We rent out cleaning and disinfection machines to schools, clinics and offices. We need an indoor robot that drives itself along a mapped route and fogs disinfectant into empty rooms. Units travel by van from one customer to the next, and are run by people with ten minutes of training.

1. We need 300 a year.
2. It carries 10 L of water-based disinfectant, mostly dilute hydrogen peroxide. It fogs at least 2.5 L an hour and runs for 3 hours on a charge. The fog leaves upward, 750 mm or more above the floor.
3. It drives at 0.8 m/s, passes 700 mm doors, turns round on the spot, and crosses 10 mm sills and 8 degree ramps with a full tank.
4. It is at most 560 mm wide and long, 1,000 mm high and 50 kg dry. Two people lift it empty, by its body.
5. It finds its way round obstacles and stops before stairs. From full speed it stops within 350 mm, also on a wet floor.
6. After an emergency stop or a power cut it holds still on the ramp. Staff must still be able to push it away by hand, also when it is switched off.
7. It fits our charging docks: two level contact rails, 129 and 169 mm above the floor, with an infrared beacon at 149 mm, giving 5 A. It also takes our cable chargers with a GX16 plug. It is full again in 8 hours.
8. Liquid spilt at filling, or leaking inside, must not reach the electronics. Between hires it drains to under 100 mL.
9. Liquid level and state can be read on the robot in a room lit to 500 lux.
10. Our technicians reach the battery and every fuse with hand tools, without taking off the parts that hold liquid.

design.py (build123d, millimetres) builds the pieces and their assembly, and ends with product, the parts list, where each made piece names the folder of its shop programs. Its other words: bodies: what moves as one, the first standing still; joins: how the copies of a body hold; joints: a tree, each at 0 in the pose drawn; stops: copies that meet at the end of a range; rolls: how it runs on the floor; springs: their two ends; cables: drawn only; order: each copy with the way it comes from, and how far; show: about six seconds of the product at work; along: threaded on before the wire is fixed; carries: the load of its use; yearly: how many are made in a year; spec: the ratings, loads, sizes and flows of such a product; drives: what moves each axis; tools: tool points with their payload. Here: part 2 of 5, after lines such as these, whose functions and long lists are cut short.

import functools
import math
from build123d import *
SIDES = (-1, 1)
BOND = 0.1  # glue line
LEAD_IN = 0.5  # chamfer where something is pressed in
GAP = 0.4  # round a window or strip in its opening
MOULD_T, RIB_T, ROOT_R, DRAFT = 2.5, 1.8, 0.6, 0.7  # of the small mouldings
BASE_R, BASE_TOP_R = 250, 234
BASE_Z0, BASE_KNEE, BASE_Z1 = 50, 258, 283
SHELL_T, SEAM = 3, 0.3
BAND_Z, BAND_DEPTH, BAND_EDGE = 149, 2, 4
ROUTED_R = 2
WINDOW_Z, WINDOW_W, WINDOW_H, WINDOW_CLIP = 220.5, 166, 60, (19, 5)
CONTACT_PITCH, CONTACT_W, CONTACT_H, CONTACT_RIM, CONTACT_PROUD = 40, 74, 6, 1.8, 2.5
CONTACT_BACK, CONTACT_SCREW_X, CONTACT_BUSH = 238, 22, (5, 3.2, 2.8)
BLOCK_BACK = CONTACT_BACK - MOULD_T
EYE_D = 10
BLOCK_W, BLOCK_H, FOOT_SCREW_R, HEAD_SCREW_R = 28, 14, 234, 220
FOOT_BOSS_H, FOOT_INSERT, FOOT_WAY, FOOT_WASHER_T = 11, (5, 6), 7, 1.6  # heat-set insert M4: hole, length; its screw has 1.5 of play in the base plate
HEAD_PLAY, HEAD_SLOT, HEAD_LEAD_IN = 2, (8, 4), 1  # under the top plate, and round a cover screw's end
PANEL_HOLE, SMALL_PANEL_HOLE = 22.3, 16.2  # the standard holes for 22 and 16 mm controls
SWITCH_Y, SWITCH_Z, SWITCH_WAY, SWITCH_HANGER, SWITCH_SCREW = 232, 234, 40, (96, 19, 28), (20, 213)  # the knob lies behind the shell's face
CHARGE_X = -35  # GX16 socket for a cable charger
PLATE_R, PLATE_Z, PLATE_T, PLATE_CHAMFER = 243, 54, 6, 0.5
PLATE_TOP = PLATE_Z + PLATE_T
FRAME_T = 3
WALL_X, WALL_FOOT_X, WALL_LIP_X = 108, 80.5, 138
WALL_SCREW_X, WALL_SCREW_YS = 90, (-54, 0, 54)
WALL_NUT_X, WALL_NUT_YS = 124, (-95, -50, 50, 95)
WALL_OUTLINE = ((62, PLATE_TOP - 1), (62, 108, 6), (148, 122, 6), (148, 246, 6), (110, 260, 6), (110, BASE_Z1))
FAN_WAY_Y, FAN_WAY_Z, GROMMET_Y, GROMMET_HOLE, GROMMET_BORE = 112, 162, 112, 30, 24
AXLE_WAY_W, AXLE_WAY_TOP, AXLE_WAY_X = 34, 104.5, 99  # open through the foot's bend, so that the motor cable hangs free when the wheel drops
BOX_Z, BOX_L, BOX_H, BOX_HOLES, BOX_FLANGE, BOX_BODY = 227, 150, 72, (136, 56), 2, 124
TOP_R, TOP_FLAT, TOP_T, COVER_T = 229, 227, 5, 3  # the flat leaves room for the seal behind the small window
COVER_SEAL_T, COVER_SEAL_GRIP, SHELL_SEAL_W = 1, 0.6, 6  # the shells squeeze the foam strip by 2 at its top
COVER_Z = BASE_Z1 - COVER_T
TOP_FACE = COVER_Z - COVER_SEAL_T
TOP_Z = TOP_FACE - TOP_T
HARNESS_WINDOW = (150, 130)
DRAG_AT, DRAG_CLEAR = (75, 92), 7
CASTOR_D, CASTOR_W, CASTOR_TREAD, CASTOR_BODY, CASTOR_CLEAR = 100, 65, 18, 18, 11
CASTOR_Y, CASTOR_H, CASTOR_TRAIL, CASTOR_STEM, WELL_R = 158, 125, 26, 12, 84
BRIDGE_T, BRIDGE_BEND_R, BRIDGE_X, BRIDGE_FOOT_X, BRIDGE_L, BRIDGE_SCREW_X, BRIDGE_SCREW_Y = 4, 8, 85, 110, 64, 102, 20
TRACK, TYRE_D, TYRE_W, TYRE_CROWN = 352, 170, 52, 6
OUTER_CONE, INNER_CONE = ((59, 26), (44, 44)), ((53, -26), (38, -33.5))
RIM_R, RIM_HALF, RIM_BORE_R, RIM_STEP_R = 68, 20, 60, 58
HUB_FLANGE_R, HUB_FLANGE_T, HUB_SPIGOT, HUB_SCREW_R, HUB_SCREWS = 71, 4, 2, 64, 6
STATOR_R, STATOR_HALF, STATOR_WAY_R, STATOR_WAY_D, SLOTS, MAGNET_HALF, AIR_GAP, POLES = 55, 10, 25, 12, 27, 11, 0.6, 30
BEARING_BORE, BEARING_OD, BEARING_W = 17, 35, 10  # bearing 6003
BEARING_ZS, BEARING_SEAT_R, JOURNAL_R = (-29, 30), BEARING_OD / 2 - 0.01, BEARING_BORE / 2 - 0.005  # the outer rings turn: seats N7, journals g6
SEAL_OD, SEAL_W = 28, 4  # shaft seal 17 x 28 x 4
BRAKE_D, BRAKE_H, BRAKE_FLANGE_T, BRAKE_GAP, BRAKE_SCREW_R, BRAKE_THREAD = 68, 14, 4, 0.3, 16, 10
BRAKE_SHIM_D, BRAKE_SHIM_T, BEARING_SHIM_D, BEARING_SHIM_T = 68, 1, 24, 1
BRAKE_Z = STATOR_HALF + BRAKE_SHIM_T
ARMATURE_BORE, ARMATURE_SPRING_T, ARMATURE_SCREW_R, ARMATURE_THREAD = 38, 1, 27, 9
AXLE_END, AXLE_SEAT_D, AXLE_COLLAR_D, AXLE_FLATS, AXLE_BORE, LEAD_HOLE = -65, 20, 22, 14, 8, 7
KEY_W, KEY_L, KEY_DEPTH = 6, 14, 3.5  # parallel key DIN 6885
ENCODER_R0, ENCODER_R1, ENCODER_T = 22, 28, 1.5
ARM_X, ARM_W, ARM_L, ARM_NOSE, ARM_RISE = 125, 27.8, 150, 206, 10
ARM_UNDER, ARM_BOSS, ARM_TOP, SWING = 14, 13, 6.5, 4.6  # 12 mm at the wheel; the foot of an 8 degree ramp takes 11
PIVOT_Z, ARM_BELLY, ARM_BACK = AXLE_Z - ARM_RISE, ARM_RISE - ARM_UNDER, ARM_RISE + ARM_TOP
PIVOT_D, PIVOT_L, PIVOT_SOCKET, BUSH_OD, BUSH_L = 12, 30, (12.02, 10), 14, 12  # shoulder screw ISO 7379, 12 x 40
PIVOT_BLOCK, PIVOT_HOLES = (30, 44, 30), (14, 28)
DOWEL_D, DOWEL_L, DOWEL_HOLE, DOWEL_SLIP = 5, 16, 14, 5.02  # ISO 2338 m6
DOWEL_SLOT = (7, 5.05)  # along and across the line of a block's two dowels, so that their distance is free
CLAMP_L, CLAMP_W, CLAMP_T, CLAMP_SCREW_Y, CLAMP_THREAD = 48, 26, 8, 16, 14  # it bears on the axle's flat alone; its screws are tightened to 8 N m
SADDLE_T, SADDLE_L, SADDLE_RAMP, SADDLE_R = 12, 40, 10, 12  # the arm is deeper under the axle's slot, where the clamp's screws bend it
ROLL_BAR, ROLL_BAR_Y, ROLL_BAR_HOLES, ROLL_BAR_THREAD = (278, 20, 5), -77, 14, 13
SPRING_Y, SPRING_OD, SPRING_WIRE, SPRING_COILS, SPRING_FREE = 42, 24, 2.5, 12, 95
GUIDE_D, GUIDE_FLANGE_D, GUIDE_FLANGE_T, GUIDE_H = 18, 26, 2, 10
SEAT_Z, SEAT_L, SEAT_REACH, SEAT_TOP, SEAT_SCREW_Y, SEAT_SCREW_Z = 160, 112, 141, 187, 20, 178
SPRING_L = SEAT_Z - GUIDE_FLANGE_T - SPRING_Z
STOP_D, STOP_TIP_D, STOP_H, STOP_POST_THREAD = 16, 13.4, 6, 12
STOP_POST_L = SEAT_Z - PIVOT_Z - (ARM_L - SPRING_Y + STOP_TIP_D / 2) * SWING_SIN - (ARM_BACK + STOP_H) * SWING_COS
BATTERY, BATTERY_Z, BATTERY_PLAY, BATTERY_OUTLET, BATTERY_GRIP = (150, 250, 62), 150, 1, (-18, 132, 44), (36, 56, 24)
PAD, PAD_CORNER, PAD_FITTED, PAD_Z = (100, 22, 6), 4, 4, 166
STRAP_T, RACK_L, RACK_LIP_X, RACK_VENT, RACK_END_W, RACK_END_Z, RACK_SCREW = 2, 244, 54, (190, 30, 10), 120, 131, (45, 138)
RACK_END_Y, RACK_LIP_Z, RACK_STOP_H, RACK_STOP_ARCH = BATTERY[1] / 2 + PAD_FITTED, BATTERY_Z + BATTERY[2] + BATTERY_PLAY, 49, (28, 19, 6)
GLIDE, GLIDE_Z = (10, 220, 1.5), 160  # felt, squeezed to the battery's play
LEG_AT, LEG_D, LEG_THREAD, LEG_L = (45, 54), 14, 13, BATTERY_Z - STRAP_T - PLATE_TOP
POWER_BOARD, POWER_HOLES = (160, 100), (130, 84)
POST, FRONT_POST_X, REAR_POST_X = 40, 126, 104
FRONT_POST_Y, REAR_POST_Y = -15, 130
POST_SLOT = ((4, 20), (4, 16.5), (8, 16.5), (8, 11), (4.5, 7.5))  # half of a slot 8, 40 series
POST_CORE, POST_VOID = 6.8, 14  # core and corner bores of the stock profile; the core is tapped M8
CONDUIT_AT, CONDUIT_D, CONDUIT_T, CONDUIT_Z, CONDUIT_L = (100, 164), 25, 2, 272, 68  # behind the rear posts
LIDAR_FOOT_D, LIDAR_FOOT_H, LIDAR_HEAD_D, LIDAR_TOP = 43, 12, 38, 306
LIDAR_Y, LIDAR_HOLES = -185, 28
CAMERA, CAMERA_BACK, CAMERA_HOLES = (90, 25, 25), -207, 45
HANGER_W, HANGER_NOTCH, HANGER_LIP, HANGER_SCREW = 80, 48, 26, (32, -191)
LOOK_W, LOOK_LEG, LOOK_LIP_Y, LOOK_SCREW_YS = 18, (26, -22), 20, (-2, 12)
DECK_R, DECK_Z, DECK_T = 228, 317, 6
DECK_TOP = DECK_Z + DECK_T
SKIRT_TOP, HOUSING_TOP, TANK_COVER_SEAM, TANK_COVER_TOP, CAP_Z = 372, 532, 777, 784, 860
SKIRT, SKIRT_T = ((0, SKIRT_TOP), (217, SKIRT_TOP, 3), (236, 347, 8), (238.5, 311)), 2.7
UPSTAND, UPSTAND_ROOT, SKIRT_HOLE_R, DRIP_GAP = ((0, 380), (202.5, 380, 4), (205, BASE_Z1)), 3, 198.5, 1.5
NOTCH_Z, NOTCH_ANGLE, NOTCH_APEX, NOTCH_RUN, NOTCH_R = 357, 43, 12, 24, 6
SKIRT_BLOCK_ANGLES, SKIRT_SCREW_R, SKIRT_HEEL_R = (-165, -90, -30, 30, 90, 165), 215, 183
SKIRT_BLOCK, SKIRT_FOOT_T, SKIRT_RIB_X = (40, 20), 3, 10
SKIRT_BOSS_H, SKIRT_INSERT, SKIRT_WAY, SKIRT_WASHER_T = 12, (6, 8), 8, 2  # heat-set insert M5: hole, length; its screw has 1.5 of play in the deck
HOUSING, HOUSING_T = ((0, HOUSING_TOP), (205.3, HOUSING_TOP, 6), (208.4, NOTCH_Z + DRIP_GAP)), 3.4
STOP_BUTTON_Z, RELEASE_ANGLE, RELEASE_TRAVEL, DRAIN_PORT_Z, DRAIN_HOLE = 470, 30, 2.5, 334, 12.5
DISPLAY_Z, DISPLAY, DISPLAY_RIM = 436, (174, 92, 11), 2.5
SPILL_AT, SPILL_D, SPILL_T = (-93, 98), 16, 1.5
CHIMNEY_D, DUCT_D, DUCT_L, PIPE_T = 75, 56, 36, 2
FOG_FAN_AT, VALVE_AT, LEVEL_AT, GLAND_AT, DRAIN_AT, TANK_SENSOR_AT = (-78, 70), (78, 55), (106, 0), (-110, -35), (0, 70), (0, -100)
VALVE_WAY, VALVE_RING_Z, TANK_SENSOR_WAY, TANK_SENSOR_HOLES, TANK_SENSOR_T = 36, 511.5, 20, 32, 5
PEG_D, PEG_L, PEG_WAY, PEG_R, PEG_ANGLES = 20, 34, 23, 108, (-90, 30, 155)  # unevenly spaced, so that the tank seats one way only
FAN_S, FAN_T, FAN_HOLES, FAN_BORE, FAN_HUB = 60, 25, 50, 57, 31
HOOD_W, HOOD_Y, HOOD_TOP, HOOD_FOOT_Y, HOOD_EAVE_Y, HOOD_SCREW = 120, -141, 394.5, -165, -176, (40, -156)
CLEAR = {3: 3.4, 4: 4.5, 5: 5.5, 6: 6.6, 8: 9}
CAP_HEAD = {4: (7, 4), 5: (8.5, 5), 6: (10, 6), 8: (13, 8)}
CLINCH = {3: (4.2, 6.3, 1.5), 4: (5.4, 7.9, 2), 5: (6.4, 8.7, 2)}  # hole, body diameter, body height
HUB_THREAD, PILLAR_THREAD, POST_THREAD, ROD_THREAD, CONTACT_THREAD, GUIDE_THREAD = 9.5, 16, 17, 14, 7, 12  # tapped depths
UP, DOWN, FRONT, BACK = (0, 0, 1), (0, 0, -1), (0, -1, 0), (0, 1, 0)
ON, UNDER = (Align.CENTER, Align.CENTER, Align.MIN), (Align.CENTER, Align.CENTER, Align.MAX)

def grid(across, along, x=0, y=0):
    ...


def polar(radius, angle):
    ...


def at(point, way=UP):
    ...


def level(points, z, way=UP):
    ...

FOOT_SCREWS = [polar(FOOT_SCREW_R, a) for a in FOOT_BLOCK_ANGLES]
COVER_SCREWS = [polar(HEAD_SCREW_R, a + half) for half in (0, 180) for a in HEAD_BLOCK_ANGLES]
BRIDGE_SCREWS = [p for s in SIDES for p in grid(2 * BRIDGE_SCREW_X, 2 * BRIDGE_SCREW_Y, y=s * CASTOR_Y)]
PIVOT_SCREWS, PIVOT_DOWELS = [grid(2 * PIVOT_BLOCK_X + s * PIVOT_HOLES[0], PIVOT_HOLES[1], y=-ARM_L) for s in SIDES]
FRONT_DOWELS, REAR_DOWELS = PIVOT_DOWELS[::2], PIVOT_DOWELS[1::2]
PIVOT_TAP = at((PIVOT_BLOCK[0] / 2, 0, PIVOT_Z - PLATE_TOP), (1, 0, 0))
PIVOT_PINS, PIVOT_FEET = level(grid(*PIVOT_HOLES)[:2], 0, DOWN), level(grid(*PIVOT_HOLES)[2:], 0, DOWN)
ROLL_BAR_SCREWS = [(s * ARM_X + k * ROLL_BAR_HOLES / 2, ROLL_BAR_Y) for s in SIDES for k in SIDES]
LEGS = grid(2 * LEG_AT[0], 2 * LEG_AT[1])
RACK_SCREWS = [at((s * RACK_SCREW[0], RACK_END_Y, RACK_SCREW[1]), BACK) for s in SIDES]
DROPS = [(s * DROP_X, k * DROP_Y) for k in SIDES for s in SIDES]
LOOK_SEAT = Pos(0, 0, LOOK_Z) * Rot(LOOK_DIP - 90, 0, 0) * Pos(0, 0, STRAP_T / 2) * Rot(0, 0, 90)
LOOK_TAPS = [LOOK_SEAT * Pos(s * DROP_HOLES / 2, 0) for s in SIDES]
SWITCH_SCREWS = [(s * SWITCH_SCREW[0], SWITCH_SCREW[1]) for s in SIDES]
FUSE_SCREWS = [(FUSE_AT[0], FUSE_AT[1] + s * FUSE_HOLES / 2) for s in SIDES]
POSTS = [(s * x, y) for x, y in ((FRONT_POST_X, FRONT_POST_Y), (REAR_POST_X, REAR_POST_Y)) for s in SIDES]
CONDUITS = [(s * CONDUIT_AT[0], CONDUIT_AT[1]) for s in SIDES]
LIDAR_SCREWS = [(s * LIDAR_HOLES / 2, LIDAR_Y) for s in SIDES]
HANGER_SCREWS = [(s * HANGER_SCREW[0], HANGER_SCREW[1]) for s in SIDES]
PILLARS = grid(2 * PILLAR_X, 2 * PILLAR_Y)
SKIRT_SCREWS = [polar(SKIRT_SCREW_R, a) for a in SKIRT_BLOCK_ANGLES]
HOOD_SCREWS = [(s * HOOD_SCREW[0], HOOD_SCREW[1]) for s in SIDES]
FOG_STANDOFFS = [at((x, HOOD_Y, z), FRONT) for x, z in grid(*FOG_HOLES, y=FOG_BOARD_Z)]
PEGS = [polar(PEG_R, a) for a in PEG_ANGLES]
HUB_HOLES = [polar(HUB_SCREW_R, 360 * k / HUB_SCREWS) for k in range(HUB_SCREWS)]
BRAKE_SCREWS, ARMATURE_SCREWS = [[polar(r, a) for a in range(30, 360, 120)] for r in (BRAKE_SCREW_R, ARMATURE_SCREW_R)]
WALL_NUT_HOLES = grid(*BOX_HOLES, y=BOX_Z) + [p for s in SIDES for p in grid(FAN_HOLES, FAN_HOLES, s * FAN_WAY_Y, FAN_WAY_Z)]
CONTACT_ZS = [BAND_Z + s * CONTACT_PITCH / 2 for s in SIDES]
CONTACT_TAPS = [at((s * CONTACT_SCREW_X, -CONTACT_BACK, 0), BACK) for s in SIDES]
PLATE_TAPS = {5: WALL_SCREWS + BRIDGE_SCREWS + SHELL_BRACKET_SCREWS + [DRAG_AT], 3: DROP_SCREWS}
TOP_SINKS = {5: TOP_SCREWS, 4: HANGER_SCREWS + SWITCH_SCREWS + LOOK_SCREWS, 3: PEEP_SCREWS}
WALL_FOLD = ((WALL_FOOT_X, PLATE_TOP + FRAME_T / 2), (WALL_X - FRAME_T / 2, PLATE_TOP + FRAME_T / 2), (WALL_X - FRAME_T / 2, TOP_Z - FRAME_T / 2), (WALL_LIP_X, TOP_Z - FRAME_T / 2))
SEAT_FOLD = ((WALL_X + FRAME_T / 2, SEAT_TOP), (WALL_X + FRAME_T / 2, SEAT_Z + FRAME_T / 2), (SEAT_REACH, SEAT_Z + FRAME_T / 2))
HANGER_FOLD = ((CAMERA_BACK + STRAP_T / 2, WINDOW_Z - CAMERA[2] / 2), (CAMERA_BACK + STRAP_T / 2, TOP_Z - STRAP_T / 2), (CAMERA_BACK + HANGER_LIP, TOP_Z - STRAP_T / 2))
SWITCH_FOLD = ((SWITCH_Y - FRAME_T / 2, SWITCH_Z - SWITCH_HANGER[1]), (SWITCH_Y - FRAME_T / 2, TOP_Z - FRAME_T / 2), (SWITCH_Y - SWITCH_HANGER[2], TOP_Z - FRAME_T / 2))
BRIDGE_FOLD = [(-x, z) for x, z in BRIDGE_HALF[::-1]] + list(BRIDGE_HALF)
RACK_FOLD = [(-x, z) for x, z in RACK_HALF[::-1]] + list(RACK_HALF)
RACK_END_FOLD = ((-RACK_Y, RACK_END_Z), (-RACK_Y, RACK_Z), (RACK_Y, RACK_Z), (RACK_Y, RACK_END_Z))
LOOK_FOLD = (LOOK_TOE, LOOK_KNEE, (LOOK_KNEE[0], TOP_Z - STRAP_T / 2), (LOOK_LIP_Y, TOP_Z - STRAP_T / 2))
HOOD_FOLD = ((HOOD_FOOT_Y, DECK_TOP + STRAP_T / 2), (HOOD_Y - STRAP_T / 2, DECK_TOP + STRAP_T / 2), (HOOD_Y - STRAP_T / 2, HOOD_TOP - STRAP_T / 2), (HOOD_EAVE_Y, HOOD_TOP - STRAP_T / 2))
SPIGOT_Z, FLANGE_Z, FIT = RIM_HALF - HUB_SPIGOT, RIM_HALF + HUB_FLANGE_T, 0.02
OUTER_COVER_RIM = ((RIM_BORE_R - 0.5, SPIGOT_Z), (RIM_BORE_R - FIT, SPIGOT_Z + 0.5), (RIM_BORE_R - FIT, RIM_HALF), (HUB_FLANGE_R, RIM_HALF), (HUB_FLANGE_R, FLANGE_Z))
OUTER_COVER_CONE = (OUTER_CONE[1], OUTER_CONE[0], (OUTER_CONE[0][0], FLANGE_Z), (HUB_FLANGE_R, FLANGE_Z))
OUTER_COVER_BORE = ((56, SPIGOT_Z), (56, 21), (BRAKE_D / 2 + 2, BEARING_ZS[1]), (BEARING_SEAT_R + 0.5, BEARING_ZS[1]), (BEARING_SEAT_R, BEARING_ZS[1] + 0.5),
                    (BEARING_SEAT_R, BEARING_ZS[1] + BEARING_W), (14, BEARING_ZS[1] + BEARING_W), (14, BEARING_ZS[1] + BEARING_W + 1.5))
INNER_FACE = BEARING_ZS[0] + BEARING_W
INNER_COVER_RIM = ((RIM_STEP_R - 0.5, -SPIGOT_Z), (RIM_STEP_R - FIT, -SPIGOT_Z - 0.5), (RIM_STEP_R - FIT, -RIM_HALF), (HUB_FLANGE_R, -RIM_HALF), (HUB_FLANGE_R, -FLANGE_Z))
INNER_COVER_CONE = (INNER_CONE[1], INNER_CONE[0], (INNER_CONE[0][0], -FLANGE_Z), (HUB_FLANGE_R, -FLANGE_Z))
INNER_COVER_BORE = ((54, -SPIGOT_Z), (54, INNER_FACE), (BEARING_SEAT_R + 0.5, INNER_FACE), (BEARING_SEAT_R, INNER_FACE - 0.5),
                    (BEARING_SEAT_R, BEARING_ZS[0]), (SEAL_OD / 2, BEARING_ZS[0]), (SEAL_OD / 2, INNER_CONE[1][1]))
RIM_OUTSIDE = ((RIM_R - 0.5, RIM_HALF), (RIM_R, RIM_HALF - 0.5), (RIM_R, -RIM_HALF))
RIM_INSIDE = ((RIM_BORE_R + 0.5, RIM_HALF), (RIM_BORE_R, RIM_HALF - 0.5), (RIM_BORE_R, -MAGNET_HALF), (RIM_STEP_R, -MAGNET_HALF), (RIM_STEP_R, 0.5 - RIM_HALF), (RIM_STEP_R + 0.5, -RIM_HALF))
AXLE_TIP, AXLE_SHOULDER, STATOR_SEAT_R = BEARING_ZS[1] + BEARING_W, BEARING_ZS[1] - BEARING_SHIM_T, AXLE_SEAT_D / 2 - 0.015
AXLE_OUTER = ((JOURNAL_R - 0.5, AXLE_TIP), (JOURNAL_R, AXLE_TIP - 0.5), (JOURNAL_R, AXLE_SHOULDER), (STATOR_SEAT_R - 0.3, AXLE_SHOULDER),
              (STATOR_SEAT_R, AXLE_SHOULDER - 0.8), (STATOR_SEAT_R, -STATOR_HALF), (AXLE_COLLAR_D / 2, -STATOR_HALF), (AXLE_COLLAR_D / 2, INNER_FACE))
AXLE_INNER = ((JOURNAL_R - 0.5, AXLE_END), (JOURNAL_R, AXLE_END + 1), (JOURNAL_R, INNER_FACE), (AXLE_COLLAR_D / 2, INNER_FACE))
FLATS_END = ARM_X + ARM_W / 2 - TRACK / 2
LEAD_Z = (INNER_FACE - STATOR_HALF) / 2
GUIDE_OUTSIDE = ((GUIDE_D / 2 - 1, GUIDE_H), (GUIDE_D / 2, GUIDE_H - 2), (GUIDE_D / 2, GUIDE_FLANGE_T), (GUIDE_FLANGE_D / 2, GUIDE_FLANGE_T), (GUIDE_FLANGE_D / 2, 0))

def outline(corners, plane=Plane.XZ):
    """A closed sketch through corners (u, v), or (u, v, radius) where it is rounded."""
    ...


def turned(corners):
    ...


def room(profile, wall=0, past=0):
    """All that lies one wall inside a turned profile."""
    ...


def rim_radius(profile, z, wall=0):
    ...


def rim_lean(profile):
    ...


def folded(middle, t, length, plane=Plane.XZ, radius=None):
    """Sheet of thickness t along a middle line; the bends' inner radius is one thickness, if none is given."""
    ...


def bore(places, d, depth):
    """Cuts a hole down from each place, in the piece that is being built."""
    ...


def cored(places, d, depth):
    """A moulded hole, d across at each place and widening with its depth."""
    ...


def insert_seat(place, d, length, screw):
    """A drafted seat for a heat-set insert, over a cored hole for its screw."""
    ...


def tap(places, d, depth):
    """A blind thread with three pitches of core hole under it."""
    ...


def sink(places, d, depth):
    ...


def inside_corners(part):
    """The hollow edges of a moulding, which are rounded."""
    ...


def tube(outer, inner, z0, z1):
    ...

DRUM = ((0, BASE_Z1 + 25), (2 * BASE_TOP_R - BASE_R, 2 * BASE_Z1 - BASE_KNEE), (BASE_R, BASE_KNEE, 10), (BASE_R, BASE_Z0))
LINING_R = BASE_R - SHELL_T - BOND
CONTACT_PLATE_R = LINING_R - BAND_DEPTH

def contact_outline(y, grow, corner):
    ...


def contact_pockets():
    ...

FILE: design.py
def make_contact_block():
    """Insulates the two dock contacts and holds the docking eye between them."""
    with BuildPart() as rims:
        extrude(contact_outline(CONTACT_BACK, CONTACT_RIM, ROUTED_R + 0.5), BASE_R - CONTACT_BACK, taper=DRAFT)
        add(tube(2 * (BASE_R - BAND_DEPTH), 2 * CONTACT_PLATE_R - MOULD_T, 0, BASE_Z1), mode=Mode.INTERSECT)
    with BuildPart() as backs:
        extrude(contact_outline(BASE_R, MOULD_T, ROUTED_R + 0.5), BLOCK_BACK - BASE_R, taper=DRAFT)
        with BuildSketch(Plane.XZ.offset(BASE_R)), Locations((0, BAND_Z)):
            Circle(EYE_D / 2 + MOULD_T)
        extrude(amount=BLOCK_BACK - BASE_R, taper=DRAFT)
        Cylinder(CONTACT_PLATE_R - MOULD_T / 2, BASE_Z1, align=ON, mode=Mode.INTERSECT)
    with BuildPart() as block:
        with BuildSketch(Plane.XZ), Locations((0, BAND_Z)):
            RectangleRounded(CONTACT_W + 16, CONTACT_PITCH + 18, 4)
        extrude(amount=BASE_R)
        add(tube(2 * CONTACT_PLATE_R, 2 * (CONTACT_PLATE_R - MOULD_T), 0, BASE_Z1), mode=Mode.INTERSECT)
        add([rims.part, backs.part])
        fillet(inside_corners(block.part), ROOT_R)
        add(contact_pockets(), mode=Mode.SUBTRACT)
        for s, d in zip(SIDES, (CLEAR[3], CONTACT_BUSH[0] + 0.3)):
            bore([at((s * CONTACT_SCREW_X, -BLOCK_BACK, z), BACK) for z in CONTACT_ZS], d, MOULD_T)
        cored([at((0, -CONTACT_PLATE_R, BAND_Z), FRONT)], EYE_D - 0.3, CONTACT_PLATE_R - BLOCK_BACK)
    return block.part


def make_dock_contact():
    with BuildPart() as contact:
        with BuildSketch() as plan:
            Circle(BASE_R - BAND_DEPTH + CONTACT_PROUD)
            with Locations((0, -CONTACT_BACK)):
                Rectangle(CONTACT_W, 20, align=(Align.CENTER, Align.MAX), mode=Mode.INTERSECT)
            fillet(plan.vertices().sort_by(Axis.Y)[:2], 2.5)
        extrude(amount=CONTACT_H / 2, both=True)
        tap(CONTACT_TAPS, 3, CONTACT_THREAD)
    return contact.part


def make_contact_bush():
    """Carries the charging current through the block, so that the terminal is clamped on metal"""
    return tube(*CONTACT_BUSH[:2], 0, CONTACT_BUSH[2])


def make_docking_eye():
    with BuildPart() as eye:
        tip = BASE_R - BAND_DEPTH - BLOCK_BACK + 0.5
        revolve(outline([(0, -5), (7, -5), (7, 0), (EYE_D / 2 - 0.2, 0), (EYE_D / 2 - 0.2, tip, 1.5), (0, tip)]), Axis.Z)
    return eye.part


def make_foot_block():
    """Bonded to the front shell in a jig, and sets its height. The insert goes in from above, so that the screw draws it into its boss"""
    with BuildPart() as block:
        with BuildSketch(Plane.XY.offset(PLATE_TOP)):
            Circle(LINING_R + BOND / 2)
            Circle(LINING_R - MOULD_T, mode=Mode.SUBTRACT)
            Rectangle(BLOCK_W, BASE_R, align=(Align.CENTER, Align.MAX), mode=Mode.INTERSECT)
        extrude(amount=BLOCK_H, taper=DRAFT)
        with BuildSketch(Plane.XY.offset(PLATE_TOP)), Locations((0, -FOOT_SCREW_R)):
            Circle(FOOT_INSERT[0] / 2 + MOULD_T)
        extrude(amount=FOOT_BOSS_H, taper=DRAFT)
        with BuildSketch(Plane.XY.offset(PLATE_TOP)), Locations((0, -FOOT_SCREW_R)):
            Rectangle(RIB_T, LINING_R - FOOT_SCREW_R - 1, align=(Align.CENTER, Align.MAX))
        extrude(amount=FOOT_BOSS_H - 1, taper=DRAFT)
        with BuildSketch(Plane.XY.offset(PLATE_TOP)):
            with Locations((0, 7.5 - FOOT_SCREW_R)):
                RectangleRounded(BLOCK_W - 4, 40, 7, align=(Align.CENTER, Align.MAX))
            Circle(LINING_R - 1, mode=Mode.INTERSECT)
        extrude(amount=MOULD_T, taper=DRAFT)
        fillet(inside_corners(block.part), ROOT_R)
        insert_seat(at((0, -FOOT_SCREW_R, PLATE_TOP + FOOT_BOSS_H)), *FOOT_INSERT, 4)
    return block.part


HEAD_Z = TOP_Z - HEAD_PLAY - BLOCK_H


def head_wedge(wall=0):
    with BuildPart() as wedge:
        with BuildSketch(Plane.XY.offset(HEAD_Z)), Locations((0, -HEAD_SCREW_R - 2.5 - wall)):
            RectangleRounded(BLOCK_W - 2 * wall, 40, 3 - wall, align=(Align.CENTER, Align.MAX))
        extrude(amount=BLOCK_H - wall, taper=DRAFT)
        add(room(DRUM, SHELL_T + BOND + wall), mode=Mode.INTERSECT)
    return wedge.part


def make_head_block():
    """A hollow wedge, bonded under the front shell's bevel. It passes clear under the top plate; a cover screw's end in its slot holds the shell in and leaves its height free"""
    with BuildPart() as block:
        add(head_wedge())
        with BuildSketch(Plane.XY.offset(HEAD_Z)), Locations((0, -HEAD_SCREW_R)):
            SlotOverall(*[size + 2 * MOULD_T for size in HEAD_SLOT])
        extrude(amount=BLOCK_H, taper=DRAFT)
        fillet(inside_corners(block.part), ROOT_R)
        hollow = head_wedge(MOULD_T - 0.3)
        add(hollow.fillet(ROOT_R, hollow.edges() - hollow.edges().group_by(Axis.Z)[0]), mode=Mode.SUBTRACT)
        with BuildSketch(Plane.XY.offset(HEAD_Z + BLOCK_H)), Locations((0, -HEAD_SCREW_R)):
            SlotOverall(*HEAD_SLOT)
        extrude(amount=-BLOCK_H, taper=-DRAFT, mode=Mode.SUBTRACT)
        chamfer(block.faces().sort_by(Axis.Z)[-1].inner_wires()[0].edges(), HEAD_LEAD_IN)
    return block.part


# ---- Frame

def make_base_plate():
    """A hole places each pivot block and a slot sets its direction. Hands reach under the robot, so every edge that no screw covers is chamfered."""
    inner, outer = TRACK / 2 + INNER_CONE[1][1] - 2.5, TRACK / 2 + OUTER_CONE[1][1] + 4
    long, side = TYRE_D / 2 + 3, TRACK / 2 + TYRE_W / 2 + 4
    arch = [(inner, -long, 5), (side, -long, 8), (outer, -50, 8), (outer, 50, 8), (side, long, 8), (inner, long, 5),
            (inner, 62, 3), (WALL_X + 1, 62, 4), (WALL_X + 1, -34, 4), (inner, -34, 3)]
    with BuildPart() as plate:
        with BuildSketch(Plane.XY.offset(PLATE_Z)) as plan:
            Circle(PLATE_R)
            with Locations(*[(0, s * CASTOR_Y) for s in SIDES]):
                Circle(WELL_R, mode=Mode.SUBTRACT)
            with Locations(*[(0, s * PLATE_R) for s in SIDES]):
                Rectangle(130, 70, mode=Mode.SUBTRACT)
            fillet(plan.vertices().filter_by(lambda v: abs(abs(v.X) - 65) < 0.1), 4)
        extrude(amount=PLATE_T)
        for s in SIDES:
            extrude(outline([(s * x, y, r) for x, y, r in arch], Plane.XY), PLATE_TOP, dir=UP, mode=Mode.SUBTRACT)
        bore(level(FRONT_DOWELS, PLATE_TOP), DOWEL_SLIP, PLATE_T)
        with BuildSketch(Plane.XY.offset(PLATE_Z)), Locations(*REAR_DOWELS):
            SlotOverall(*DOWEL_SLOT, rotation=90)
        extrude(amount=PLATE_T, mode=Mode.SUBTRACT)
        bore(level(DROPS, PLATE_TOP), 12, PLATE_T)
        bore(level([SPILL_AT], PLATE_TOP), SPILL_D + 1, PLATE_T)
        chamfer(plate.faces().filter_by(Plane.XY).edges(), PLATE_CHAMFER)
        for d, points in PLATE_TAPS.items():
            bore(level(points, PLATE_TOP), d, PLATE_T)
        with Locations(*level(BRIDGE_SCREWS, PLATE_Z, DOWN)):  # these screws end flush, and leave the threads' mouths bare
            CounterSinkHole(5 / 2, 5 / 2 + PLATE_CHAMFER, PLATE_T, 90)
        bore(level(FOOT_SCREWS, PLATE_TOP), FOOT_WAY, PLATE_T)
        bore(level(LEGS, PLATE_TOP), CLEAR[5], PLATE_T)
        bore(level(PIVOT_SCREWS, PLATE_TOP), CLEAR[6], PLATE_T)
    return plate.part


def on_wall(points, x=WALL_X):
    return [at((x, y, z), (1, 0, 0)) for y, z in points]


def make_side_wall():
    """The same both ways along y, so that one piece serves both sides."""
    with BuildPart() as wall:
        add(folded(WALL_FOLD, FRAME_T, 2 * BASE_R))
        extrude(outline(list(WALL_OUTLINE) + [(-c[0], *c[1:]) for c in WALL_OUTLINE[::-1]], Plane.YZ), BASE_R, dir=(1, 0, 0), mode=Mode.INTERSECT)
        with BuildSketch(Plane.YZ.offset(WALL_X)), Locations((0, AXLE_WAY_TOP)):
            RectangleRounded(AXLE_WAY_W, AXLE_WAY_TOP, 10, align=(Align.CENTER, Align.MAX))
        extrude(amount=-FRAME_T, mode=Mode.SUBTRACT)
        with BuildSketch(Plane.XY.offset(PLATE_TOP)), Locations((WALL_X, 0)):
            RectangleRounded(2 * (WALL_X - AXLE_WAY_X), AXLE_WAY_W, 2)
        extrude(amount=2 * FRAME_T, mode=Mode.SUBTRACT)
        bore(on_wall([(s * FAN_WAY_Y, FAN_WAY_Z) for s in SIDES]), FAN_BORE, FRAME_T)
        bore(on_wall([(s * GROMMET_Y, BOX_Z) for s in SIDES]), GROMMET_HOLE, FRAME_T)
        bore(on_wall(WALL_NUT_HOLES), CLINCH[4][0], FRAME_T)
        bore(on_wall([(s * SEAT_SCREW_Y, SEAT_SCREW_Z) for s in SIDES]), CLINCH[5][0], FRAME_T)
        bore(level([(WALL_SCREW_X, y) for y in WALL_SCREW_YS], PLATE_TOP + FRAME_T), CLEAR[5], FRAME_T)
        bore(level([(WALL_NUT_X, y) for y in WALL_NUT_YS], TOP_Z), CLINCH[5][0], FRAME_T)
        bore(level([(FRONT_POST_X, s * FRONT_POST_Y) for s in SIDES], TOP_Z), CAP_HEAD[8][0] + 3, FRAME_T)
    return wall.part


def make_castor_bridge():
    with BuildPart() as bridge:
        add(folded(BRIDGE_FOLD, BRIDGE_T, BRIDGE_L, radius=BRIDGE_BEND_R))
        bore(level(grid(2 * BRIDGE_SCREW_X, 2 * BRIDGE_SCREW_Y), PLATE_TOP + BRIDGE_T), CLEAR[5], BRIDGE_T)
        bore([at((0, 0, CASTOR_H + BRIDGE_T))], CASTOR_STEM + 0.5, BRIDGE_T)
    return bridge.part


def make_battery_tray():
    """A channel that guides the battery. Its lips hold the pack down and carry the power board, and a tab at each end takes a stop."""
    with BuildPart() as rack:
        add(folded(RACK_FOLD, STRAP_T, RACK_L))
        add(folded(RACK_END_FOLD, STRAP_T, RACK_END_W, Plane.YZ))
        with BuildSketch(Plane.YZ), Locations((0, BATTERY_Z + BATTERY[2] / 2)):
            RectangleRounded(*RACK_VENT)
        extrude(amount=BATTERY[0], both=True, mode=Mode.SUBTRACT)
        bore(level(LEGS, BATTERY_Z), 5, STRAP_T)
        bore(level(grid(*POWER_HOLES), RACK_LIP_Z + STRAP_T), CLINCH[3][0], STRAP_T)
        bore([Rot(0, 0, a) * place for a in (0, 180) for place in RACK_SCREWS], CLINCH[4][0], STRAP_T)
    return rack.part


def make_battery_leg():
    return pillar(LEG_D, LEG_L, 5, LEG_THREAD)


def make_battery_stop():
    """Presses a foam pad on one end of the battery, and its arch passes over the castor's nut; the origin is the middle of its lower edge."""
    with BuildPart() as stop:
        with BuildSketch():
            RectangleRounded(RACK_END_W, RACK_STOP_H, 5, align=(Align.CENTER, Align.MIN))
            RectangleRounded(RACK_STOP_ARCH[0], 2 * RACK_STOP_ARCH[1], RACK_STOP_ARCH[2], mode=Mode.SUBTRACT)
        extrude(amount=STRAP_T)
        bore(level([(s * RACK_SCREW[0], RACK_SCREW[1] - RACK_END_Z) for s in SIDES], STRAP_T), CLEAR[4], STRAP_T)
    return stop.part


def make_battery_glide():
    with BuildPart() as glide:
        Box(*GLIDE, align=ON)
    return glide.part


def make_battery_pad():
    with BuildPart() as pad:
        with BuildSketch():
            RectangleRounded(*PAD[:2], PAD_CORNER)
        extrude(amount=PAD[2])
    return pad.part


def top_outline(grow=0):
    with BuildSketch() as plan:
        Circle(TOP_R + grow)
        split(bisect_by=Plane.XZ.offset(TOP_FLAT + grow), keep=Keep.BOTTOM)
    return plan.sketch


def make_top_plate():
    with BuildPart() as plate:
        with BuildSketch(Plane.XY.offset(TOP_Z)):
            add(top_outline())
            RectangleRounded(*HARNESS_WINDOW, 15, mode=Mode.SUBTRACT)
        extrude(amount=TOP_T)
        for d, points in TOP_SINKS.items():
            sink(level(points, TOP_FACE), d, TOP_T)
        bore(level(POSTS, TOP_FACE), CLEAR[8], TOP_T)
        bore(level(LIDAR_SCREWS, TOP_FACE), CLEAR[3], TOP_T)
        bore(level(COVER_SCREWS + FUSE_SCREWS, TOP_FACE), 3, TOP_T)
        bore(level([(0, LIDAR_Y)], TOP_FACE), 12, TOP_T)
        bore(level(CONDUITS, TOP_FACE), CONDUIT_D + 1, TOP_T)
        bore(level([SPILL_AT], TOP_FACE), SPILL_D + 1, TOP_T)
    return plate.part


COVER_SEAL_POST = (POST - COVER_SEAL_GRIP, POST - COVER_SEAL_GRIP, 2)
COVER_SEAL_HOLES = [(CLEAR[3], COVER_SCREWS), *[(d - COVER_SEAL_GRIP, points) for d, points in ((LIDAR_FOOT_D, [(0, LIDAR_Y)]), (CONDUIT_D, CONDUITS), (SPILL_D, [SPILL_AT]))]]


def make_cover_seal():
    """Stuck on the top plate under the cover. It shuts the harness window and the screw holes, and grips all that stands up through it"""
    with BuildPart() as seal:
        with BuildSketch(Plane.XY.offset(TOP_FACE)):
            Circle(TOP_R)
            with Locations(*POSTS):
                RectangleRounded(*COVER_SEAL_POST, mode=Mode.SUBTRACT)
        extrude(amount=COVER_SEAL_T)
        for d, points in COVER_SEAL_HOLES:
            bore(level(points, COVER_Z), d, COVER_SEAL_T)
    return seal.part


def make_shell_seal():
    """Stuck round the top plate's edge, where it shuts the gap between cover and shells"""
    with BuildPart() as seal:
        with BuildSketch(Plane.XY.offset(TOP_Z)):
            add(top_outline(SHELL_SEAL_W))
            add(top_outline(), mode=Mode.SUBTRACT)
        extrude(amount=TOP_T)
    return seal.part


def make_top_cover():
    with BuildPart() as cover:
        with BuildSketch(Plane.XY.offset(COVER_Z)):
            Circle(TOP_R + 0.5)
            with Locations(*POSTS):
                RectangleRounded(POST + 0.6, POST + 0.6, 1, mode=Mode.SUBTRACT)
            with Locations((0, LIDAR_Y)):
                Circle(LIDAR_FOOT_D / 2 + 0.5, mode=Mode.SUBTRACT)
        extrude(amount=COVER_T)
        bore(level(CONDUITS, BASE_Z1), CONDUIT_D + 0.6, COVER_T)
        bore(level([SPILL_AT], BASE_Z1), SPILL_D + 0.6, COVER_T)
        sink(level(COVER_SCREWS, BASE_Z1), 3, COVER_T)
    return cover.part


def make_camera_hanger():
    with BuildPart() as hanger:
        add(folded(HANGER_FOLD, STRAP_T, HANGER_W, Plane.YZ))
        with BuildSketch(Plane.XZ), Locations((0, TOP_Z)):
            RectangleRounded(HANGER_NOTCH, 60, 6)
        extrude(amount=BASE_R, mode=Mode.SUBTRACT)
        bore([at((s * CAMERA_HOLES / 2, CAMERA_BACK, WINDOW_Z), FRONT) for s in SIDES], CLEAR[3], STRAP_T)
        bore([at((0, CAMERA_BACK, WINDOW_Z), FRONT)], 14, STRAP_T)
        bore(level(HANGER_SCREWS, TOP_Z), CLINCH[4][0], STRAP_T)
    return hanger.part


def make_sensor_hanger():
    """Aims a drop sensor through the wide window at the floor ahead."""
    with BuildPart() as hanger:
        add(folded(LOOK_FOLD, STRAP_T, LOOK_W, Plane.YZ))
        bore([LOOK_SEAT], 10, STRAP_T)
        bore(LOOK_TAPS, 3, STRAP_T)
        bore(level([(0, y) for y in LOOK_SCREW_YS], TOP_Z), CLINCH[4][0], STRAP_T)
    return hanger.part


def make_switch_hanger():
    """Holds the main switch and the charging socket on the frame, so that the rear shell comes off without a wire."""
    with BuildPart() as hanger:
        add(folded(SWITCH_FOLD, FRAME_T, SWITCH_HANGER[0], Plane.YZ))
        bore([at((0, SWITCH_Y, SWITCH_Z), BACK)], PANEL_HOLE, FRAME_T)
        bore([at((CHARGE_X, SWITCH_Y, SWITCH_Z), BACK)], SMALL_PANEL_HOLE, FRAME_T)
        bore(level(SWITCH_SCREWS, TOP_Z), CLINCH[4][0], FRAME_T)
    return hanger.part


def post_section():
    """Stock slotted profile, 40 x 40, slot 8."""
    side = [(x, y, 0.5) for x, y in POST_SLOT]
    side = [(POST / 2, POST / 2, 2)] + side + [(-x, y, r) for x, y, r in side[::-1]]
    with BuildSketch() as section:
        add(outline([(x * c - y * s, x * s + y * c, r) for c, s in ((1, 0), (0, 1), (-1, 0), (0, -1)) for x, y, r in side], Plane.XY))
        Circle(POST_CORE / 2, mode=Mode.SUBTRACT)
        with GridLocations(2 * POST_VOID, 2 * POST_VOID, 2, 2):
            Circle(POST_CORE / 2, mode=Mode.SUBTRACT)
    return section.sketch


def make_post():
    with BuildPart() as post:
        extrude(post_section(), DECK_Z - TOP_FACE, dir=UP)
        bore([at((0, 0, 0), DOWN), at((0, 0, DECK_Z - TOP_FACE))], 8, POST_THREAD)
    return post.part


def make_conduit():
    """Passes the harness with its plugs on, and stands above the deck so that nothing runs in."""
    return tube(CONDUIT_D, CONDUIT_D - 2 * CONDUIT_T, 0, CONDUIT_L)


# ---- Suspension; an arm's origin is the middle of its pivot

SLOT_FLOOR = ARM_RISE - AXLE_FLATS / 2

SADDLE = ((ARM_L - SADDLE_L / 2 - SADDLE_RAMP, ARM_BELLY, SADDLE_R), *[(ARM_L + s * SADDLE_L / 2, SLOT_FLOOR - SADDLE_T, SADDLE_R) for s in SIDES],
          (ARM_L + SADDLE_L / 2 + SADDLE_RAMP, ARM_BELLY, SADDLE_R))
ARM_OUTLINE = ((-ARM_BOSS, -ARM_BOSS, 12), (10, -ARM_BOSS, 20), (32, ARM_BELLY, 20), *SADDLE, (ARM_NOSE, ARM_BELLY, 3), (ARM_NOSE, ARM_BACK, 1), (-ARM_BOSS, ARM_BACK, 12))
ROLL_BAR_TAPS = [(s * ROLL_BAR_HOLES / 2, ARM_L + ROLL_BAR_Y) for s in SIDES]
AXLE_SLOT = BEARING_BORE + 0.1


def make_swing_arm():
    with BuildPart() as arm:
        extrude(outline(ARM_OUTLINE, Plane.YZ), ARM_W / 2, both=True)
        bore([at((ARM_W / 2, 0, 0), (1, 0, 0))], BUSH_OD, ARM_W)
        chamfer(arm.edges(Select.LAST).filter_by(GeomType.CIRCLE), LEAD_IN)
        with Locations((0, ARM_L, SLOT_FLOOR)):
            Box(ARM_W, AXLE_SLOT, AXLE_FLATS, align=ON, mode=Mode.SUBTRACT)
        tap(level([(0, ARM_L + s * CLAMP_SCREW_Y) for s in SIDES], ARM_BACK), 6, CLAMP_THREAD)
        tap([at((0, ARM_L + SPRING_Y, ARM_BACK))], 4, GUIDE_THREAD)
        tap(level(ROLL_BAR_TAPS, ARM_BACK), 5, ROLL_BAR_THREAD)
    return arm.part


def make_roll_bar():
    """A leaf across both arms: they rise together freely, and must twist it to let the robot lean."""
    with BuildPart() as bar:
        with BuildSketch(), Locations((0, ROLL_BAR_Y)):
            RectangleRounded(*ROLL_BAR[:2], 3)
        extrude(amount=ROLL_BAR[2])
        bore(level(ROLL_BAR_SCREWS, ROLL_BAR[2]), CLEAR[5], ROLL_BAR[2])
    return bar.part


def make_axle_clamp():
    with BuildPart() as clamp:
        with BuildSketch():
            RectangleRounded(CLAMP_W, CLAMP_L, 4)
        extrude(amount=CLAMP_T)
        bore(level([(0, s * CLAMP_SCREW_Y) for s in SIDES], CLAMP_T), CLEAR[6], CLAMP_T)
    return clamp.part


def make_pivot_block():
    """The screw's shoulder sits in the socket, so that its neck bears no bending; two dowels set the wheel's direction."""
    with BuildPart() as block:
        Box(*PIVOT_BLOCK, align=ON)
        bore([PIVOT_TAP], *PIVOT_SOCKET)
        chamfer(block.edges().filter_by(GeomType.CIRCLE).sort_by(Axis.X)[-1], LEAD_IN)
        bore([PIVOT_TAP], 10, PIVOT_BLOCK[0])
        tap(PIVOT_FEET, 6, PILLAR_THREAD)
        bore(PIVOT_PINS, DOWEL_D, DOWEL_HOLE)
    return block.part


def make_spring_seat():
    with BuildPart() as seat:
        add(folded(SEAT_FOLD, FRAME_T, SEAT_L))
        bore(on_wall([(s * SEAT_SCREW_Y, SEAT_SCREW_Z) for s in SIDES], WALL_X + FRAME_T), CLEAR[5], FRAME_T)
        bore(level([(ARM_X, s * SPRING_Y) for s in SIDES], SEAT_Z + FRAME_T), CLINCH[4][0], FRAME_T)
    return seat.part


def make_spring_guide():
    return turned([(CLEAR[4] / 2, GUIDE_H), *GUIDE_OUTSIDE, (CLEAR[4] / 2, 0)])


def make_spring():
    return tube(SPRING_OD, SPRING_OD - 2 * SPRING_WIRE, 0, SPRING_L)


def make_pivot_bush():
    return turned([(PIVOT_D / 2 + 0.02, 1), (10, 1), (10, 0), (BUSH_OD / 2, 0), (BUSH_OD / 2, 1.8 - BUSH_L), (BUSH_OD / 2 - 0.3, 1 - BUSH_L), (PIVOT_D / 2 + 0.02, 1 - BUSH_L)])


def make_pivot_screw():
    length = PIVOT_L + PIVOT_SOCKET[1]
    with BuildPart() as screw:
        revolve(outline([(0, -16), (4.1, -16), (5, -15.1), (5, -3), (4, -3), (4, 0), (PIVOT_D / 2, 0), (PIVOT_D / 2, length), (9, length), (9, length + 8, 0.7), (0, length + 8)]), Axis.Z)
        hex_socket(length + 8, 6, 5)
    return screw.part


def make_arm_stop():
    return turned([(0, 0), (STOP_D / 2, 0), (STOP_TIP_D / 2, -STOP_H), (0, -STOP_H)])


def make_stop_post():
    """Hangs under the spring seat, where the pad on the arm meets it; the same both ways up."""
    return pillar(STOP_D, STOP_POST_L, 5, STOP_POST_THREAD)


# ---- Hub wheel

def make_axle():
    with BuildPart() as axle:
        revolve(outline([(0, AXLE_TIP), *AXLE_OUTER, *AXLE_INNER[-2::-1], (0, AXLE_END)]), Axis.Z)
        with Locations(*[(s * (AXLE_FLATS / 2 + 2), 0, AXLE_END) for s in SIDES]):
            Box(4, BEARING_BORE, FLATS_END - AXLE_END, align=ON, mode=Mode.SUBTRACT)
        with BuildSketch(Plane.YZ.offset(AXLE_SEAT_D / 2 - KEY_DEPTH)):
            SlotOverall(KEY_L, KEY_W, rotation=90)
        extrude(amount=KEY_W, mode=Mode.SUBTRACT)
        bore([at((0, 0, AXLE_END), DOWN)], AXLE_BORE, -STATOR_HALF - AXLE_END)
        bore([at((AXLE_COLLAR_D / 2, 0, LEAD_Z), (1, 0, 0))], LEAD_HOLE, AXLE_COLLAR_D)
    return axle.part


def make_key():
    with BuildPart() as key:
        with BuildSketch():
            SlotOverall(KEY_L, KEY_W)
        extrude(amount=KEY_W)
        chamfer(key.edges().filter_by(Plane.XY), 0.3)
    return key.part


def make_rim():
    with BuildPart() as rim:
        revolve(outline([*RIM_OUTSIDE, *RIM_INSIDE[::-1]]), Axis.Z)
        tap(level(HUB_HOLES, RIM_HALF) + level(HUB_HOLES, -RIM_HALF, DOWN), 4, HUB_THREAD)
    return rim.part


def make_outer_hub_cover():
    with BuildPart() as cover:
        revolve(outline([*OUTER_COVER_RIM, *OUTER_COVER_CONE[-2::-1], (0, OUTER_CONE[1][1]), (0, OUTER_COVER_BORE[-1][1]), *OUTER_COVER_BORE[::-1]]), Axis.Z)
        bore(level(HUB_HOLES, FLANGE_Z), CLEAR[4], HUB_FLANGE_T)
        tap(level(ARMATURE_SCREWS, BEARING_ZS[1], DOWN), 3, ARMATURE_THREAD)
    return cover.part


def make_inner_hub_cover():
    with BuildPart() as cover:
        revolve(outline([*INNER_COVER_RIM, *INNER_COVER_CONE[-2::-1], *INNER_COVER_BORE[::-1]]), Axis.Z)
        bore(level(HUB_HOLES, -FLANGE_Z, DOWN), CLEAR[4], HUB_FLANGE_T)
    return cover.part


def make_tyre():
    edge, half = TYRE_D / 2 - TYRE_CROWN, TYRE_W / 2
    with BuildPart() as tyre:
        with BuildSketch(Plane.XZ) as section:
            with BuildLine():
                ThreePointArc((edge, -half), (TYRE_D / 2, 0), (edge, half))
                lip = [(HUB_FLANGE_R + 0.3, half), (HUB_FLANGE_R + 0.3, RIM_HALF), (RIM_R, RIM_HALF)]
                Polyline((edge, half), *lip, *[(r, -z) for r, z in lip[::-1]], (edge, -half))
            make_face()
            fillet(section.vertices().group_by(Axis.X)[-1], 2)
        revolve(axis=Axis.Z)
    return tyre.part


def make_stator():
    """Toothed stack on a keyed hub, with holes for the leads."""
    with BuildPart() as stator:
        with BuildSketch():
            Circle(STATOR_R)
            Circle(AXLE_SEAT_D / 2, mode=Mode.SUBTRACT)
            with Locations((AXLE_SEAT_D / 2, 0)):
                Rectangle(2 * (KEY_W - KEY_DEPTH) + 0.6, KEY_W, mode=Mode.SUBTRACT)
            with PolarLocations(STATOR_R, SLOTS):
                Rectangle(6, 2.5, mode=Mode.SUBTRACT)
            with PolarLocations(STATOR_WAY_R, 6, 30):
                Circle(STATOR_WAY_D / 2, mode=Mode.SUBTRACT)
        extrude(amount=STATOR_HALF, both=True)
        with Locations(at((0, 0, -STATOR_HALF))):
            Cone(AXLE_SEAT_D / 2 + LEAD_IN, AXLE_SEAT_D / 2 - LEAD_IN, 2 * LEAD_IN, align=ON, mode=Mode.SUBTRACT)
        bore(level(BRAKE_SCREWS, STATOR_HALF), 4, BRAKE_THREAD)
    return stator.part


def make_windings():
    """The coil ends on one face of the stator."""
    with BuildPart() as windings:
        revolve(outline([(36, STATOR_HALF), (52, STATOR_HALF), (52, 16, 3), (36, 16, 3)]), Axis.Z)
        with Locations((0, 0, STATOR_HALF + 1.5)), PolarLocations(44, SLOTS):
            Box(20, 1.6, 6, align=ON, mode=Mode.SUBTRACT)
    return windings.part


def make_magnet_ring():
    with BuildPart() as ring:
        with BuildSketch():
            Circle(RIM_BORE_R - 0.03)
            Circle(STATOR_R + AIR_GAP, mode=Mode.SUBTRACT)
            with PolarLocations(STATOR_R + AIR_GAP, POLES):
                Rectangle(4, 1, mode=Mode.SUBTRACT)
        extrude(amount=MAGNET_HALF, both=True)
        chamfer(ring.edges().filter_by(GeomType.CIRCLE).sort_by(SortBy.RADIUS)[-2:], LEAD_IN)
    return ring.part


def make_brake():
    """Its magnet holds the armature until the coil is powered. The ramp asks for 3.3 N m of its 5."""
    top, flange = BRAKE_Z + BRAKE_H, BRAKE_Z + BRAKE_FLANGE_T
    with BuildPart() as brake:
        add(tube(BRAKE_D, AXLE_SEAT_D + 0.1, BRAKE_Z, top))
        bore([at((0, 0, top))], 2 * BRAKE_SCREW_R + 10, top - flange)
        add(tube(BRAKE_D - 8, BRAKE_D - 16, top - 1, top), mode=Mode.SUBTRACT)
        bore(level(BRAKE_SCREWS, flange), CLEAR[4], BRAKE_FLANGE_T)
    return brake.part


def make_brake_shim():
    """Lies between stator and brake; the brake's leads pass one of its three ways."""
    with BuildPart() as shim:
        with BuildSketch():
            Circle(BRAKE_SHIM_D / 2)
            Circle(AXLE_SEAT_D / 2 + 0.25, mode=Mode.SUBTRACT)
            with PolarLocations(STATOR_WAY_R, 3, -90):
                Circle(STATOR_WAY_D / 2, mode=Mode.SUBTRACT)
        extrude(amount=BRAKE_SHIM_T)
        bore(level(BRAKE_SCREWS, BRAKE_SHIM_T), CLEAR[4], BRAKE_SHIM_T)
    return shim.part


def make_brake_armature():
    """A plate on a flat spring, which is screwed to the outer cover through holes in the plate."""
    face, back = BRAKE_Z + BRAKE_H + BRAKE_GAP, BEARING_ZS[1]
    with BuildPart() as armature:
        add(tube(BRAKE_D, ARMATURE_BORE, face, back))
        bore(level(ARMATURE_SCREWS, face, DOWN), 7, back - face - ARMATURE_SPRING_T)
        bore(level(ARMATURE_SCREWS, back), CLEAR[3], ARMATURE_SPRING_T)
    return armature.part


def make_encoder_ring():
    return tube(2 * ENCODER_R1, 2 * ENCODER_R0, INNER_FACE, INNER_FACE + ENCODER_T)


def make_encoder_reader():
    with BuildPart() as reader:
        with Locations((-ENCODER_R0 - 3, 0, -STATOR_HALF)):
            Box(14, 26, 2, align=UNDER)
            Box(6, 10, -STATOR_HALF - INNER_FACE - ENCODER_T - 0.5, align=UNDER)
    return reader.part


def make_bearing_inner():
    half = [(BEARING_BORE / 2, 0.3), (BEARING_BORE / 2 + 0.3, 0), (11.4, 0)]
    return turned(half + [(r, BEARING_W - z) for r, z in half[::-1]])


def make_bearing_outer():
    half = [(11.5, 0.5), (15, 0.5), (15, 0), (BEARING_OD / 2 - 0.3, 0), (BEARING_OD / 2, 0.3)]
    return turned(half + [(r, BEARING_W - z) for r, z in half[::-1]])


def make_hub_seal():
    return turned([(SEAL_OD / 2, 0), (SEAL_OD / 2, SEAL_W), (12.5, SEAL_W), (12.5, 1), (10.5, 1), (10, 3), (BEARING_BORE / 2, 3), (BEARING_BORE / 2, 2.4), (9.5, 0)])


# ---- Twin-wheel castor; the origin is on the floor under the swivel

def make_castor_stem():
    with BuildPart() as stem:
        revolve(outline([(0, CASTOR_H - 45), (5, CASTOR_H - 45), (5, CASTOR_H - 14), (19, CASTOR_H - 14), (19, CASTOR_H - 6, 2), (CASTOR_STEM / 2, CASTOR_H - 6),
                         (CASTOR_STEM / 2, CASTOR_H + 21), (CASTOR_STEM / 2 - 1, CASTOR_H + 22), (0, CASTOR_H + 22)]), Axis.Z)
        with BuildSketch(Plane.XY.offset(CASTOR_H)):
            RegularPolygon(13.5, 6, major_radius=False)
        extrude(amount=-6)
    return stem.part


def make_castor_body():
    axle = Plane((0, CASTOR_TRAIL, CASTOR_D / 2), z_dir=(1, 0, 0))
    radius, half = CASTOR_D / 2 - CASTOR_CLEAR, CASTOR_BODY / 2
    web = [(0, -half + 2), (radius - 18, -half + 2), (radius - 14, -half), (radius, -half, 1)]
    with BuildPart() as body:
        with Locations(axle):
            add(turned(web + [(c[0], -c[1], *c[2:]) for c in web[::-1]]))
            Cylinder(4, CASTOR_W - 8)
        with Locations((0, 0, CASTOR_H - 14)):
            Cylinder(12, 45, align=UNDER)
            Cylinder(19, 7, align=UNDER)
        bore([at((0, 0, CASTOR_H - 14))], 10.1, 31.2)
    return body.part


def make_castor_wheel():
    r, w = CASTOR_D / 2, CASTOR_TREAD
    return turned([(0, w), (10, w), (12, w - 2), (r - 13, w - 2), (r - 11, w), (r, w, 7), (r, 0, 7), (4.05, 0), (4.05, w - 3.9), (0, w - 3.9)])


def make_drag_lead():
    """Antistatic lead: an eye under a screw, a sleeve, a cord and a weighted tip."""
    length = PLATE_Z - DRAG_CLEAR
    with BuildPart() as lead:
        with BuildSketch(), Locations((0, -6)):
            SlotOverall(22, 10, rotation=90)
        extrude(amount=-1)
        with Locations((0, -12, -1)):
            add(turned([(0, 0), (4, 0), (4, -20), (2.8, -23), (2.8, 10 - length), (3.8, 9 - length), (3.8, 1 - length, 3.5), (0, 1 - length)]))
        bore([at((0, 0, 0))], 5.3, 1)
    return lead.part


# ---- Deck, skirt and housing

def make_deck():
    """The pillar screws are run tight into it from below and stand as studs, so that the pillars are turned on and off from above."""
    with BuildPart() as deck:
        with Locations((0, 0, DECK_Z)):
            Cylinder(DECK_R, DECK_T, align=ON)
        sink(level(POSTS, DECK_TOP), 8, DECK_T)
        bore(level(CONDUITS, DECK_TOP), CONDUIT_D + GAP, DECK_T)
        bore(level([SPILL_AT], DECK_TOP), SPILL_D + 1, DECK_T)
        bore(level(HOOD_SCREWS, DECK_TOP), CLEAR[4], DECK_T)
        bore(level(SKIRT_SCREWS, DECK_TOP), SKIRT_WAY, DECK_T)
        bore(level(PILLARS, DECK_TOP), 6, DECK_T)
    return deck.part


def make_board_hood():
    """Holds the fog board upright under a roof, with its back to the basin"""
    with BuildPart() as hood:
        add(folded(HOOD_FOLD, STRAP_T, HOOD_W, Plane.YZ))
        bore([place * Pos(0, 0, STRAP_T) for place in FOG_STANDOFFS], CLINCH[3][0], STRAP_T)
        bore(level(HOOD_SCREWS, DECK_TOP + STRAP_T), CLINCH[4][0], STRAP_T)
    return hood.part


def notch_plan(z, wall=0):
    """The floor of the notch that frees the display's side."""
    rise, lean = SKIRT_TOP - NOTCH_Z, math.sin(math.radians(NOTCH_ANGLE))
    apex = -NOTCH_APEX + wall * math.tan(math.atan2(rise, NOTCH_RUN * lean) / 2) / lean
    return outline([(0, apex)] + [(x, y + apex) for x, y in (polar(2 * BASE_R, s * NOTCH_ANGLE) for s in SIDES)], Plane.XY.offset(z))


def notched(body, z, wall=0):
    rise = SKIRT_TOP - NOTCH_Z
    with BuildPart() as part:
        add(body)
        extrude(notch_plan(z, wall), 2 * rise, dir=(0, NOTCH_RUN, rise), mode=Mode.SUBTRACT)
    return part.part


def skirt_body(wall=0, past=0):
    with BuildPart() as body:
        add(notched(tube(2 * BASE_R, BASE_R, BASE_Z1, SKIRT_TOP - wall), NOTCH_Z - wall, wall))
        floor, top = body.edges().filter_by(GeomType.LINE).filter_by(Plane.XY).group_by(Axis.Z)
        fillet(top, NOTCH_R - wall)
        fillet(floor, NOTCH_R + wall)
        shoulder, upstand = body.part, room(UPSTAND, wall)
        add(upstand)
        fillet(new_edges(shoulder, upstand, combined=body.part).filter_by_position(Axis.Z, DECK_Z, SKIRT_TOP + 1), UPSTAND_ROOT + wall)
        with BuildPart(mode=Mode.INTERSECT):
            add(room(SKIRT, wall, past))
            with Locations((0, 0, DECK_Z)):
                Cylinder(HOUSING[-1][0], HOUSING_TOP - DECK_Z, align=ON)
    return body.part


def on_back(profile, z):
    """A place on the back of a turned cover, with z out of its wall."""
    return Pos(0, rim_radius(profile, z), z) * Rot(rim_lean(profile) - 90, 0, 0)


def make_skirt():
    with BuildPart() as skirt:
        add(skirt_body())
        add(skirt_body(SKIRT_T, 1), mode=Mode.SUBTRACT)
        bore([at((0, 0, UPSTAND[0][1]))], 2 * SKIRT_HOLE_R, 2 * SKIRT_T)
        bore([on_back(SKIRT, DRAIN_PORT_Z) * Pos(0, 0, 1)], DRAIN_HOLE, 6)
    return skirt.part


def make_skirt_block():
    """Bonded inside the skirt and screwed from under the deck, between two ribs that run from wall to heel, so that the robot can be lifted by the skirt"""
    width, high = SKIRT_BLOCK
    foot, top = DECK_TOP + SKIRT_FOOT_T, DECK_TOP + high
    inside = rim_radius(SKIRT, top, SKIRT_T + BOND) - RIB_T - 0.5
    with BuildPart() as block:
        with BuildSketch(Plane.XY.offset(DECK_TOP)), Locations((0, -SKIRT_HEEL_R)):
            RectangleRounded(width, 80, 6, align=(Align.CENTER, Align.MAX))
        extrude(amount=high, taper=DRAFT)
        add(turned([(0, foot), (inside, foot, 1.5), (inside + 0.3, top), (0, top)]), mode=Mode.SUBTRACT)
        with BuildPart():
            with BuildSketch(Plane.XY.offset(DECK_TOP)), Locations(*[(s * SKIRT_RIB_X, -SKIRT_HEEL_R - 2) for s in SIDES]):
                Rectangle(MOULD_T, 70, align=(Align.CENTER, Align.MAX))
            extrude(amount=high - 1.5, taper=DRAFT)
            slope = [(-SKIRT_HEEL_R, foot + 2), (15 - SKIRT_SCREW_R, top), (-SKIRT_HEEL_R, top)]
            extrude(outline(slope, Plane.YZ), width, both=True, mode=Mode.SUBTRACT)
        with BuildSketch(Plane.XY.offset(DECK_TOP)), Locations((0, -SKIRT_SCREW_R)):
            Circle(SKIRT_INSERT[0] / 2 + MOULD_T)
        extrude(amount=SKIRT_BOSS_H, taper=DRAFT)
        with BuildSketch(Plane.XY.offset(DECK_TOP)), Locations((0, -SKIRT_SCREW_R)):
            Rectangle(2 * SKIRT_RIB_X, RIB_T)
        extrude(amount=SKIRT_BOSS_H - 1.5, taper=DRAFT)
        add(room(SKIRT, SKIRT_T + BOND), mode=Mode.INTERSECT)
        fillet(inside_corners(block.part), ROOT_R)
        insert_seat(at((0, -SKIRT_SCREW_R, DECK_TOP + SKIRT_BOSS_H)), *SKIRT_INSERT, 5)
    return block.part


RELEASE = Rot(0, 0, RELEASE_ANGLE) * on_back(HOUSING, STOP_BUTTON_Z)
TOP_WAYS = [((0, 0), CHIMNEY_D + 1.5), (VALVE_AT, VALVE_WAY), (TANK_SENSOR_AT, TANK_SENSOR_WAY), *[(point, PEG_WAY) for point in PEGS]]


DISPLAY_PLANE = Plane((0, 0, DISPLAY_Z), (1, 0, 0), FRONT)


def display_outline(grow=0, y=0):
    with BuildSketch(DISPLAY_PLANE.offset(y)) as shape:
        RectangleRounded(DISPLAY[0] + 2 * grow, DISPLAY[1] + 2 * grow, DISPLAY[2] + grow)
    return shape.sketch
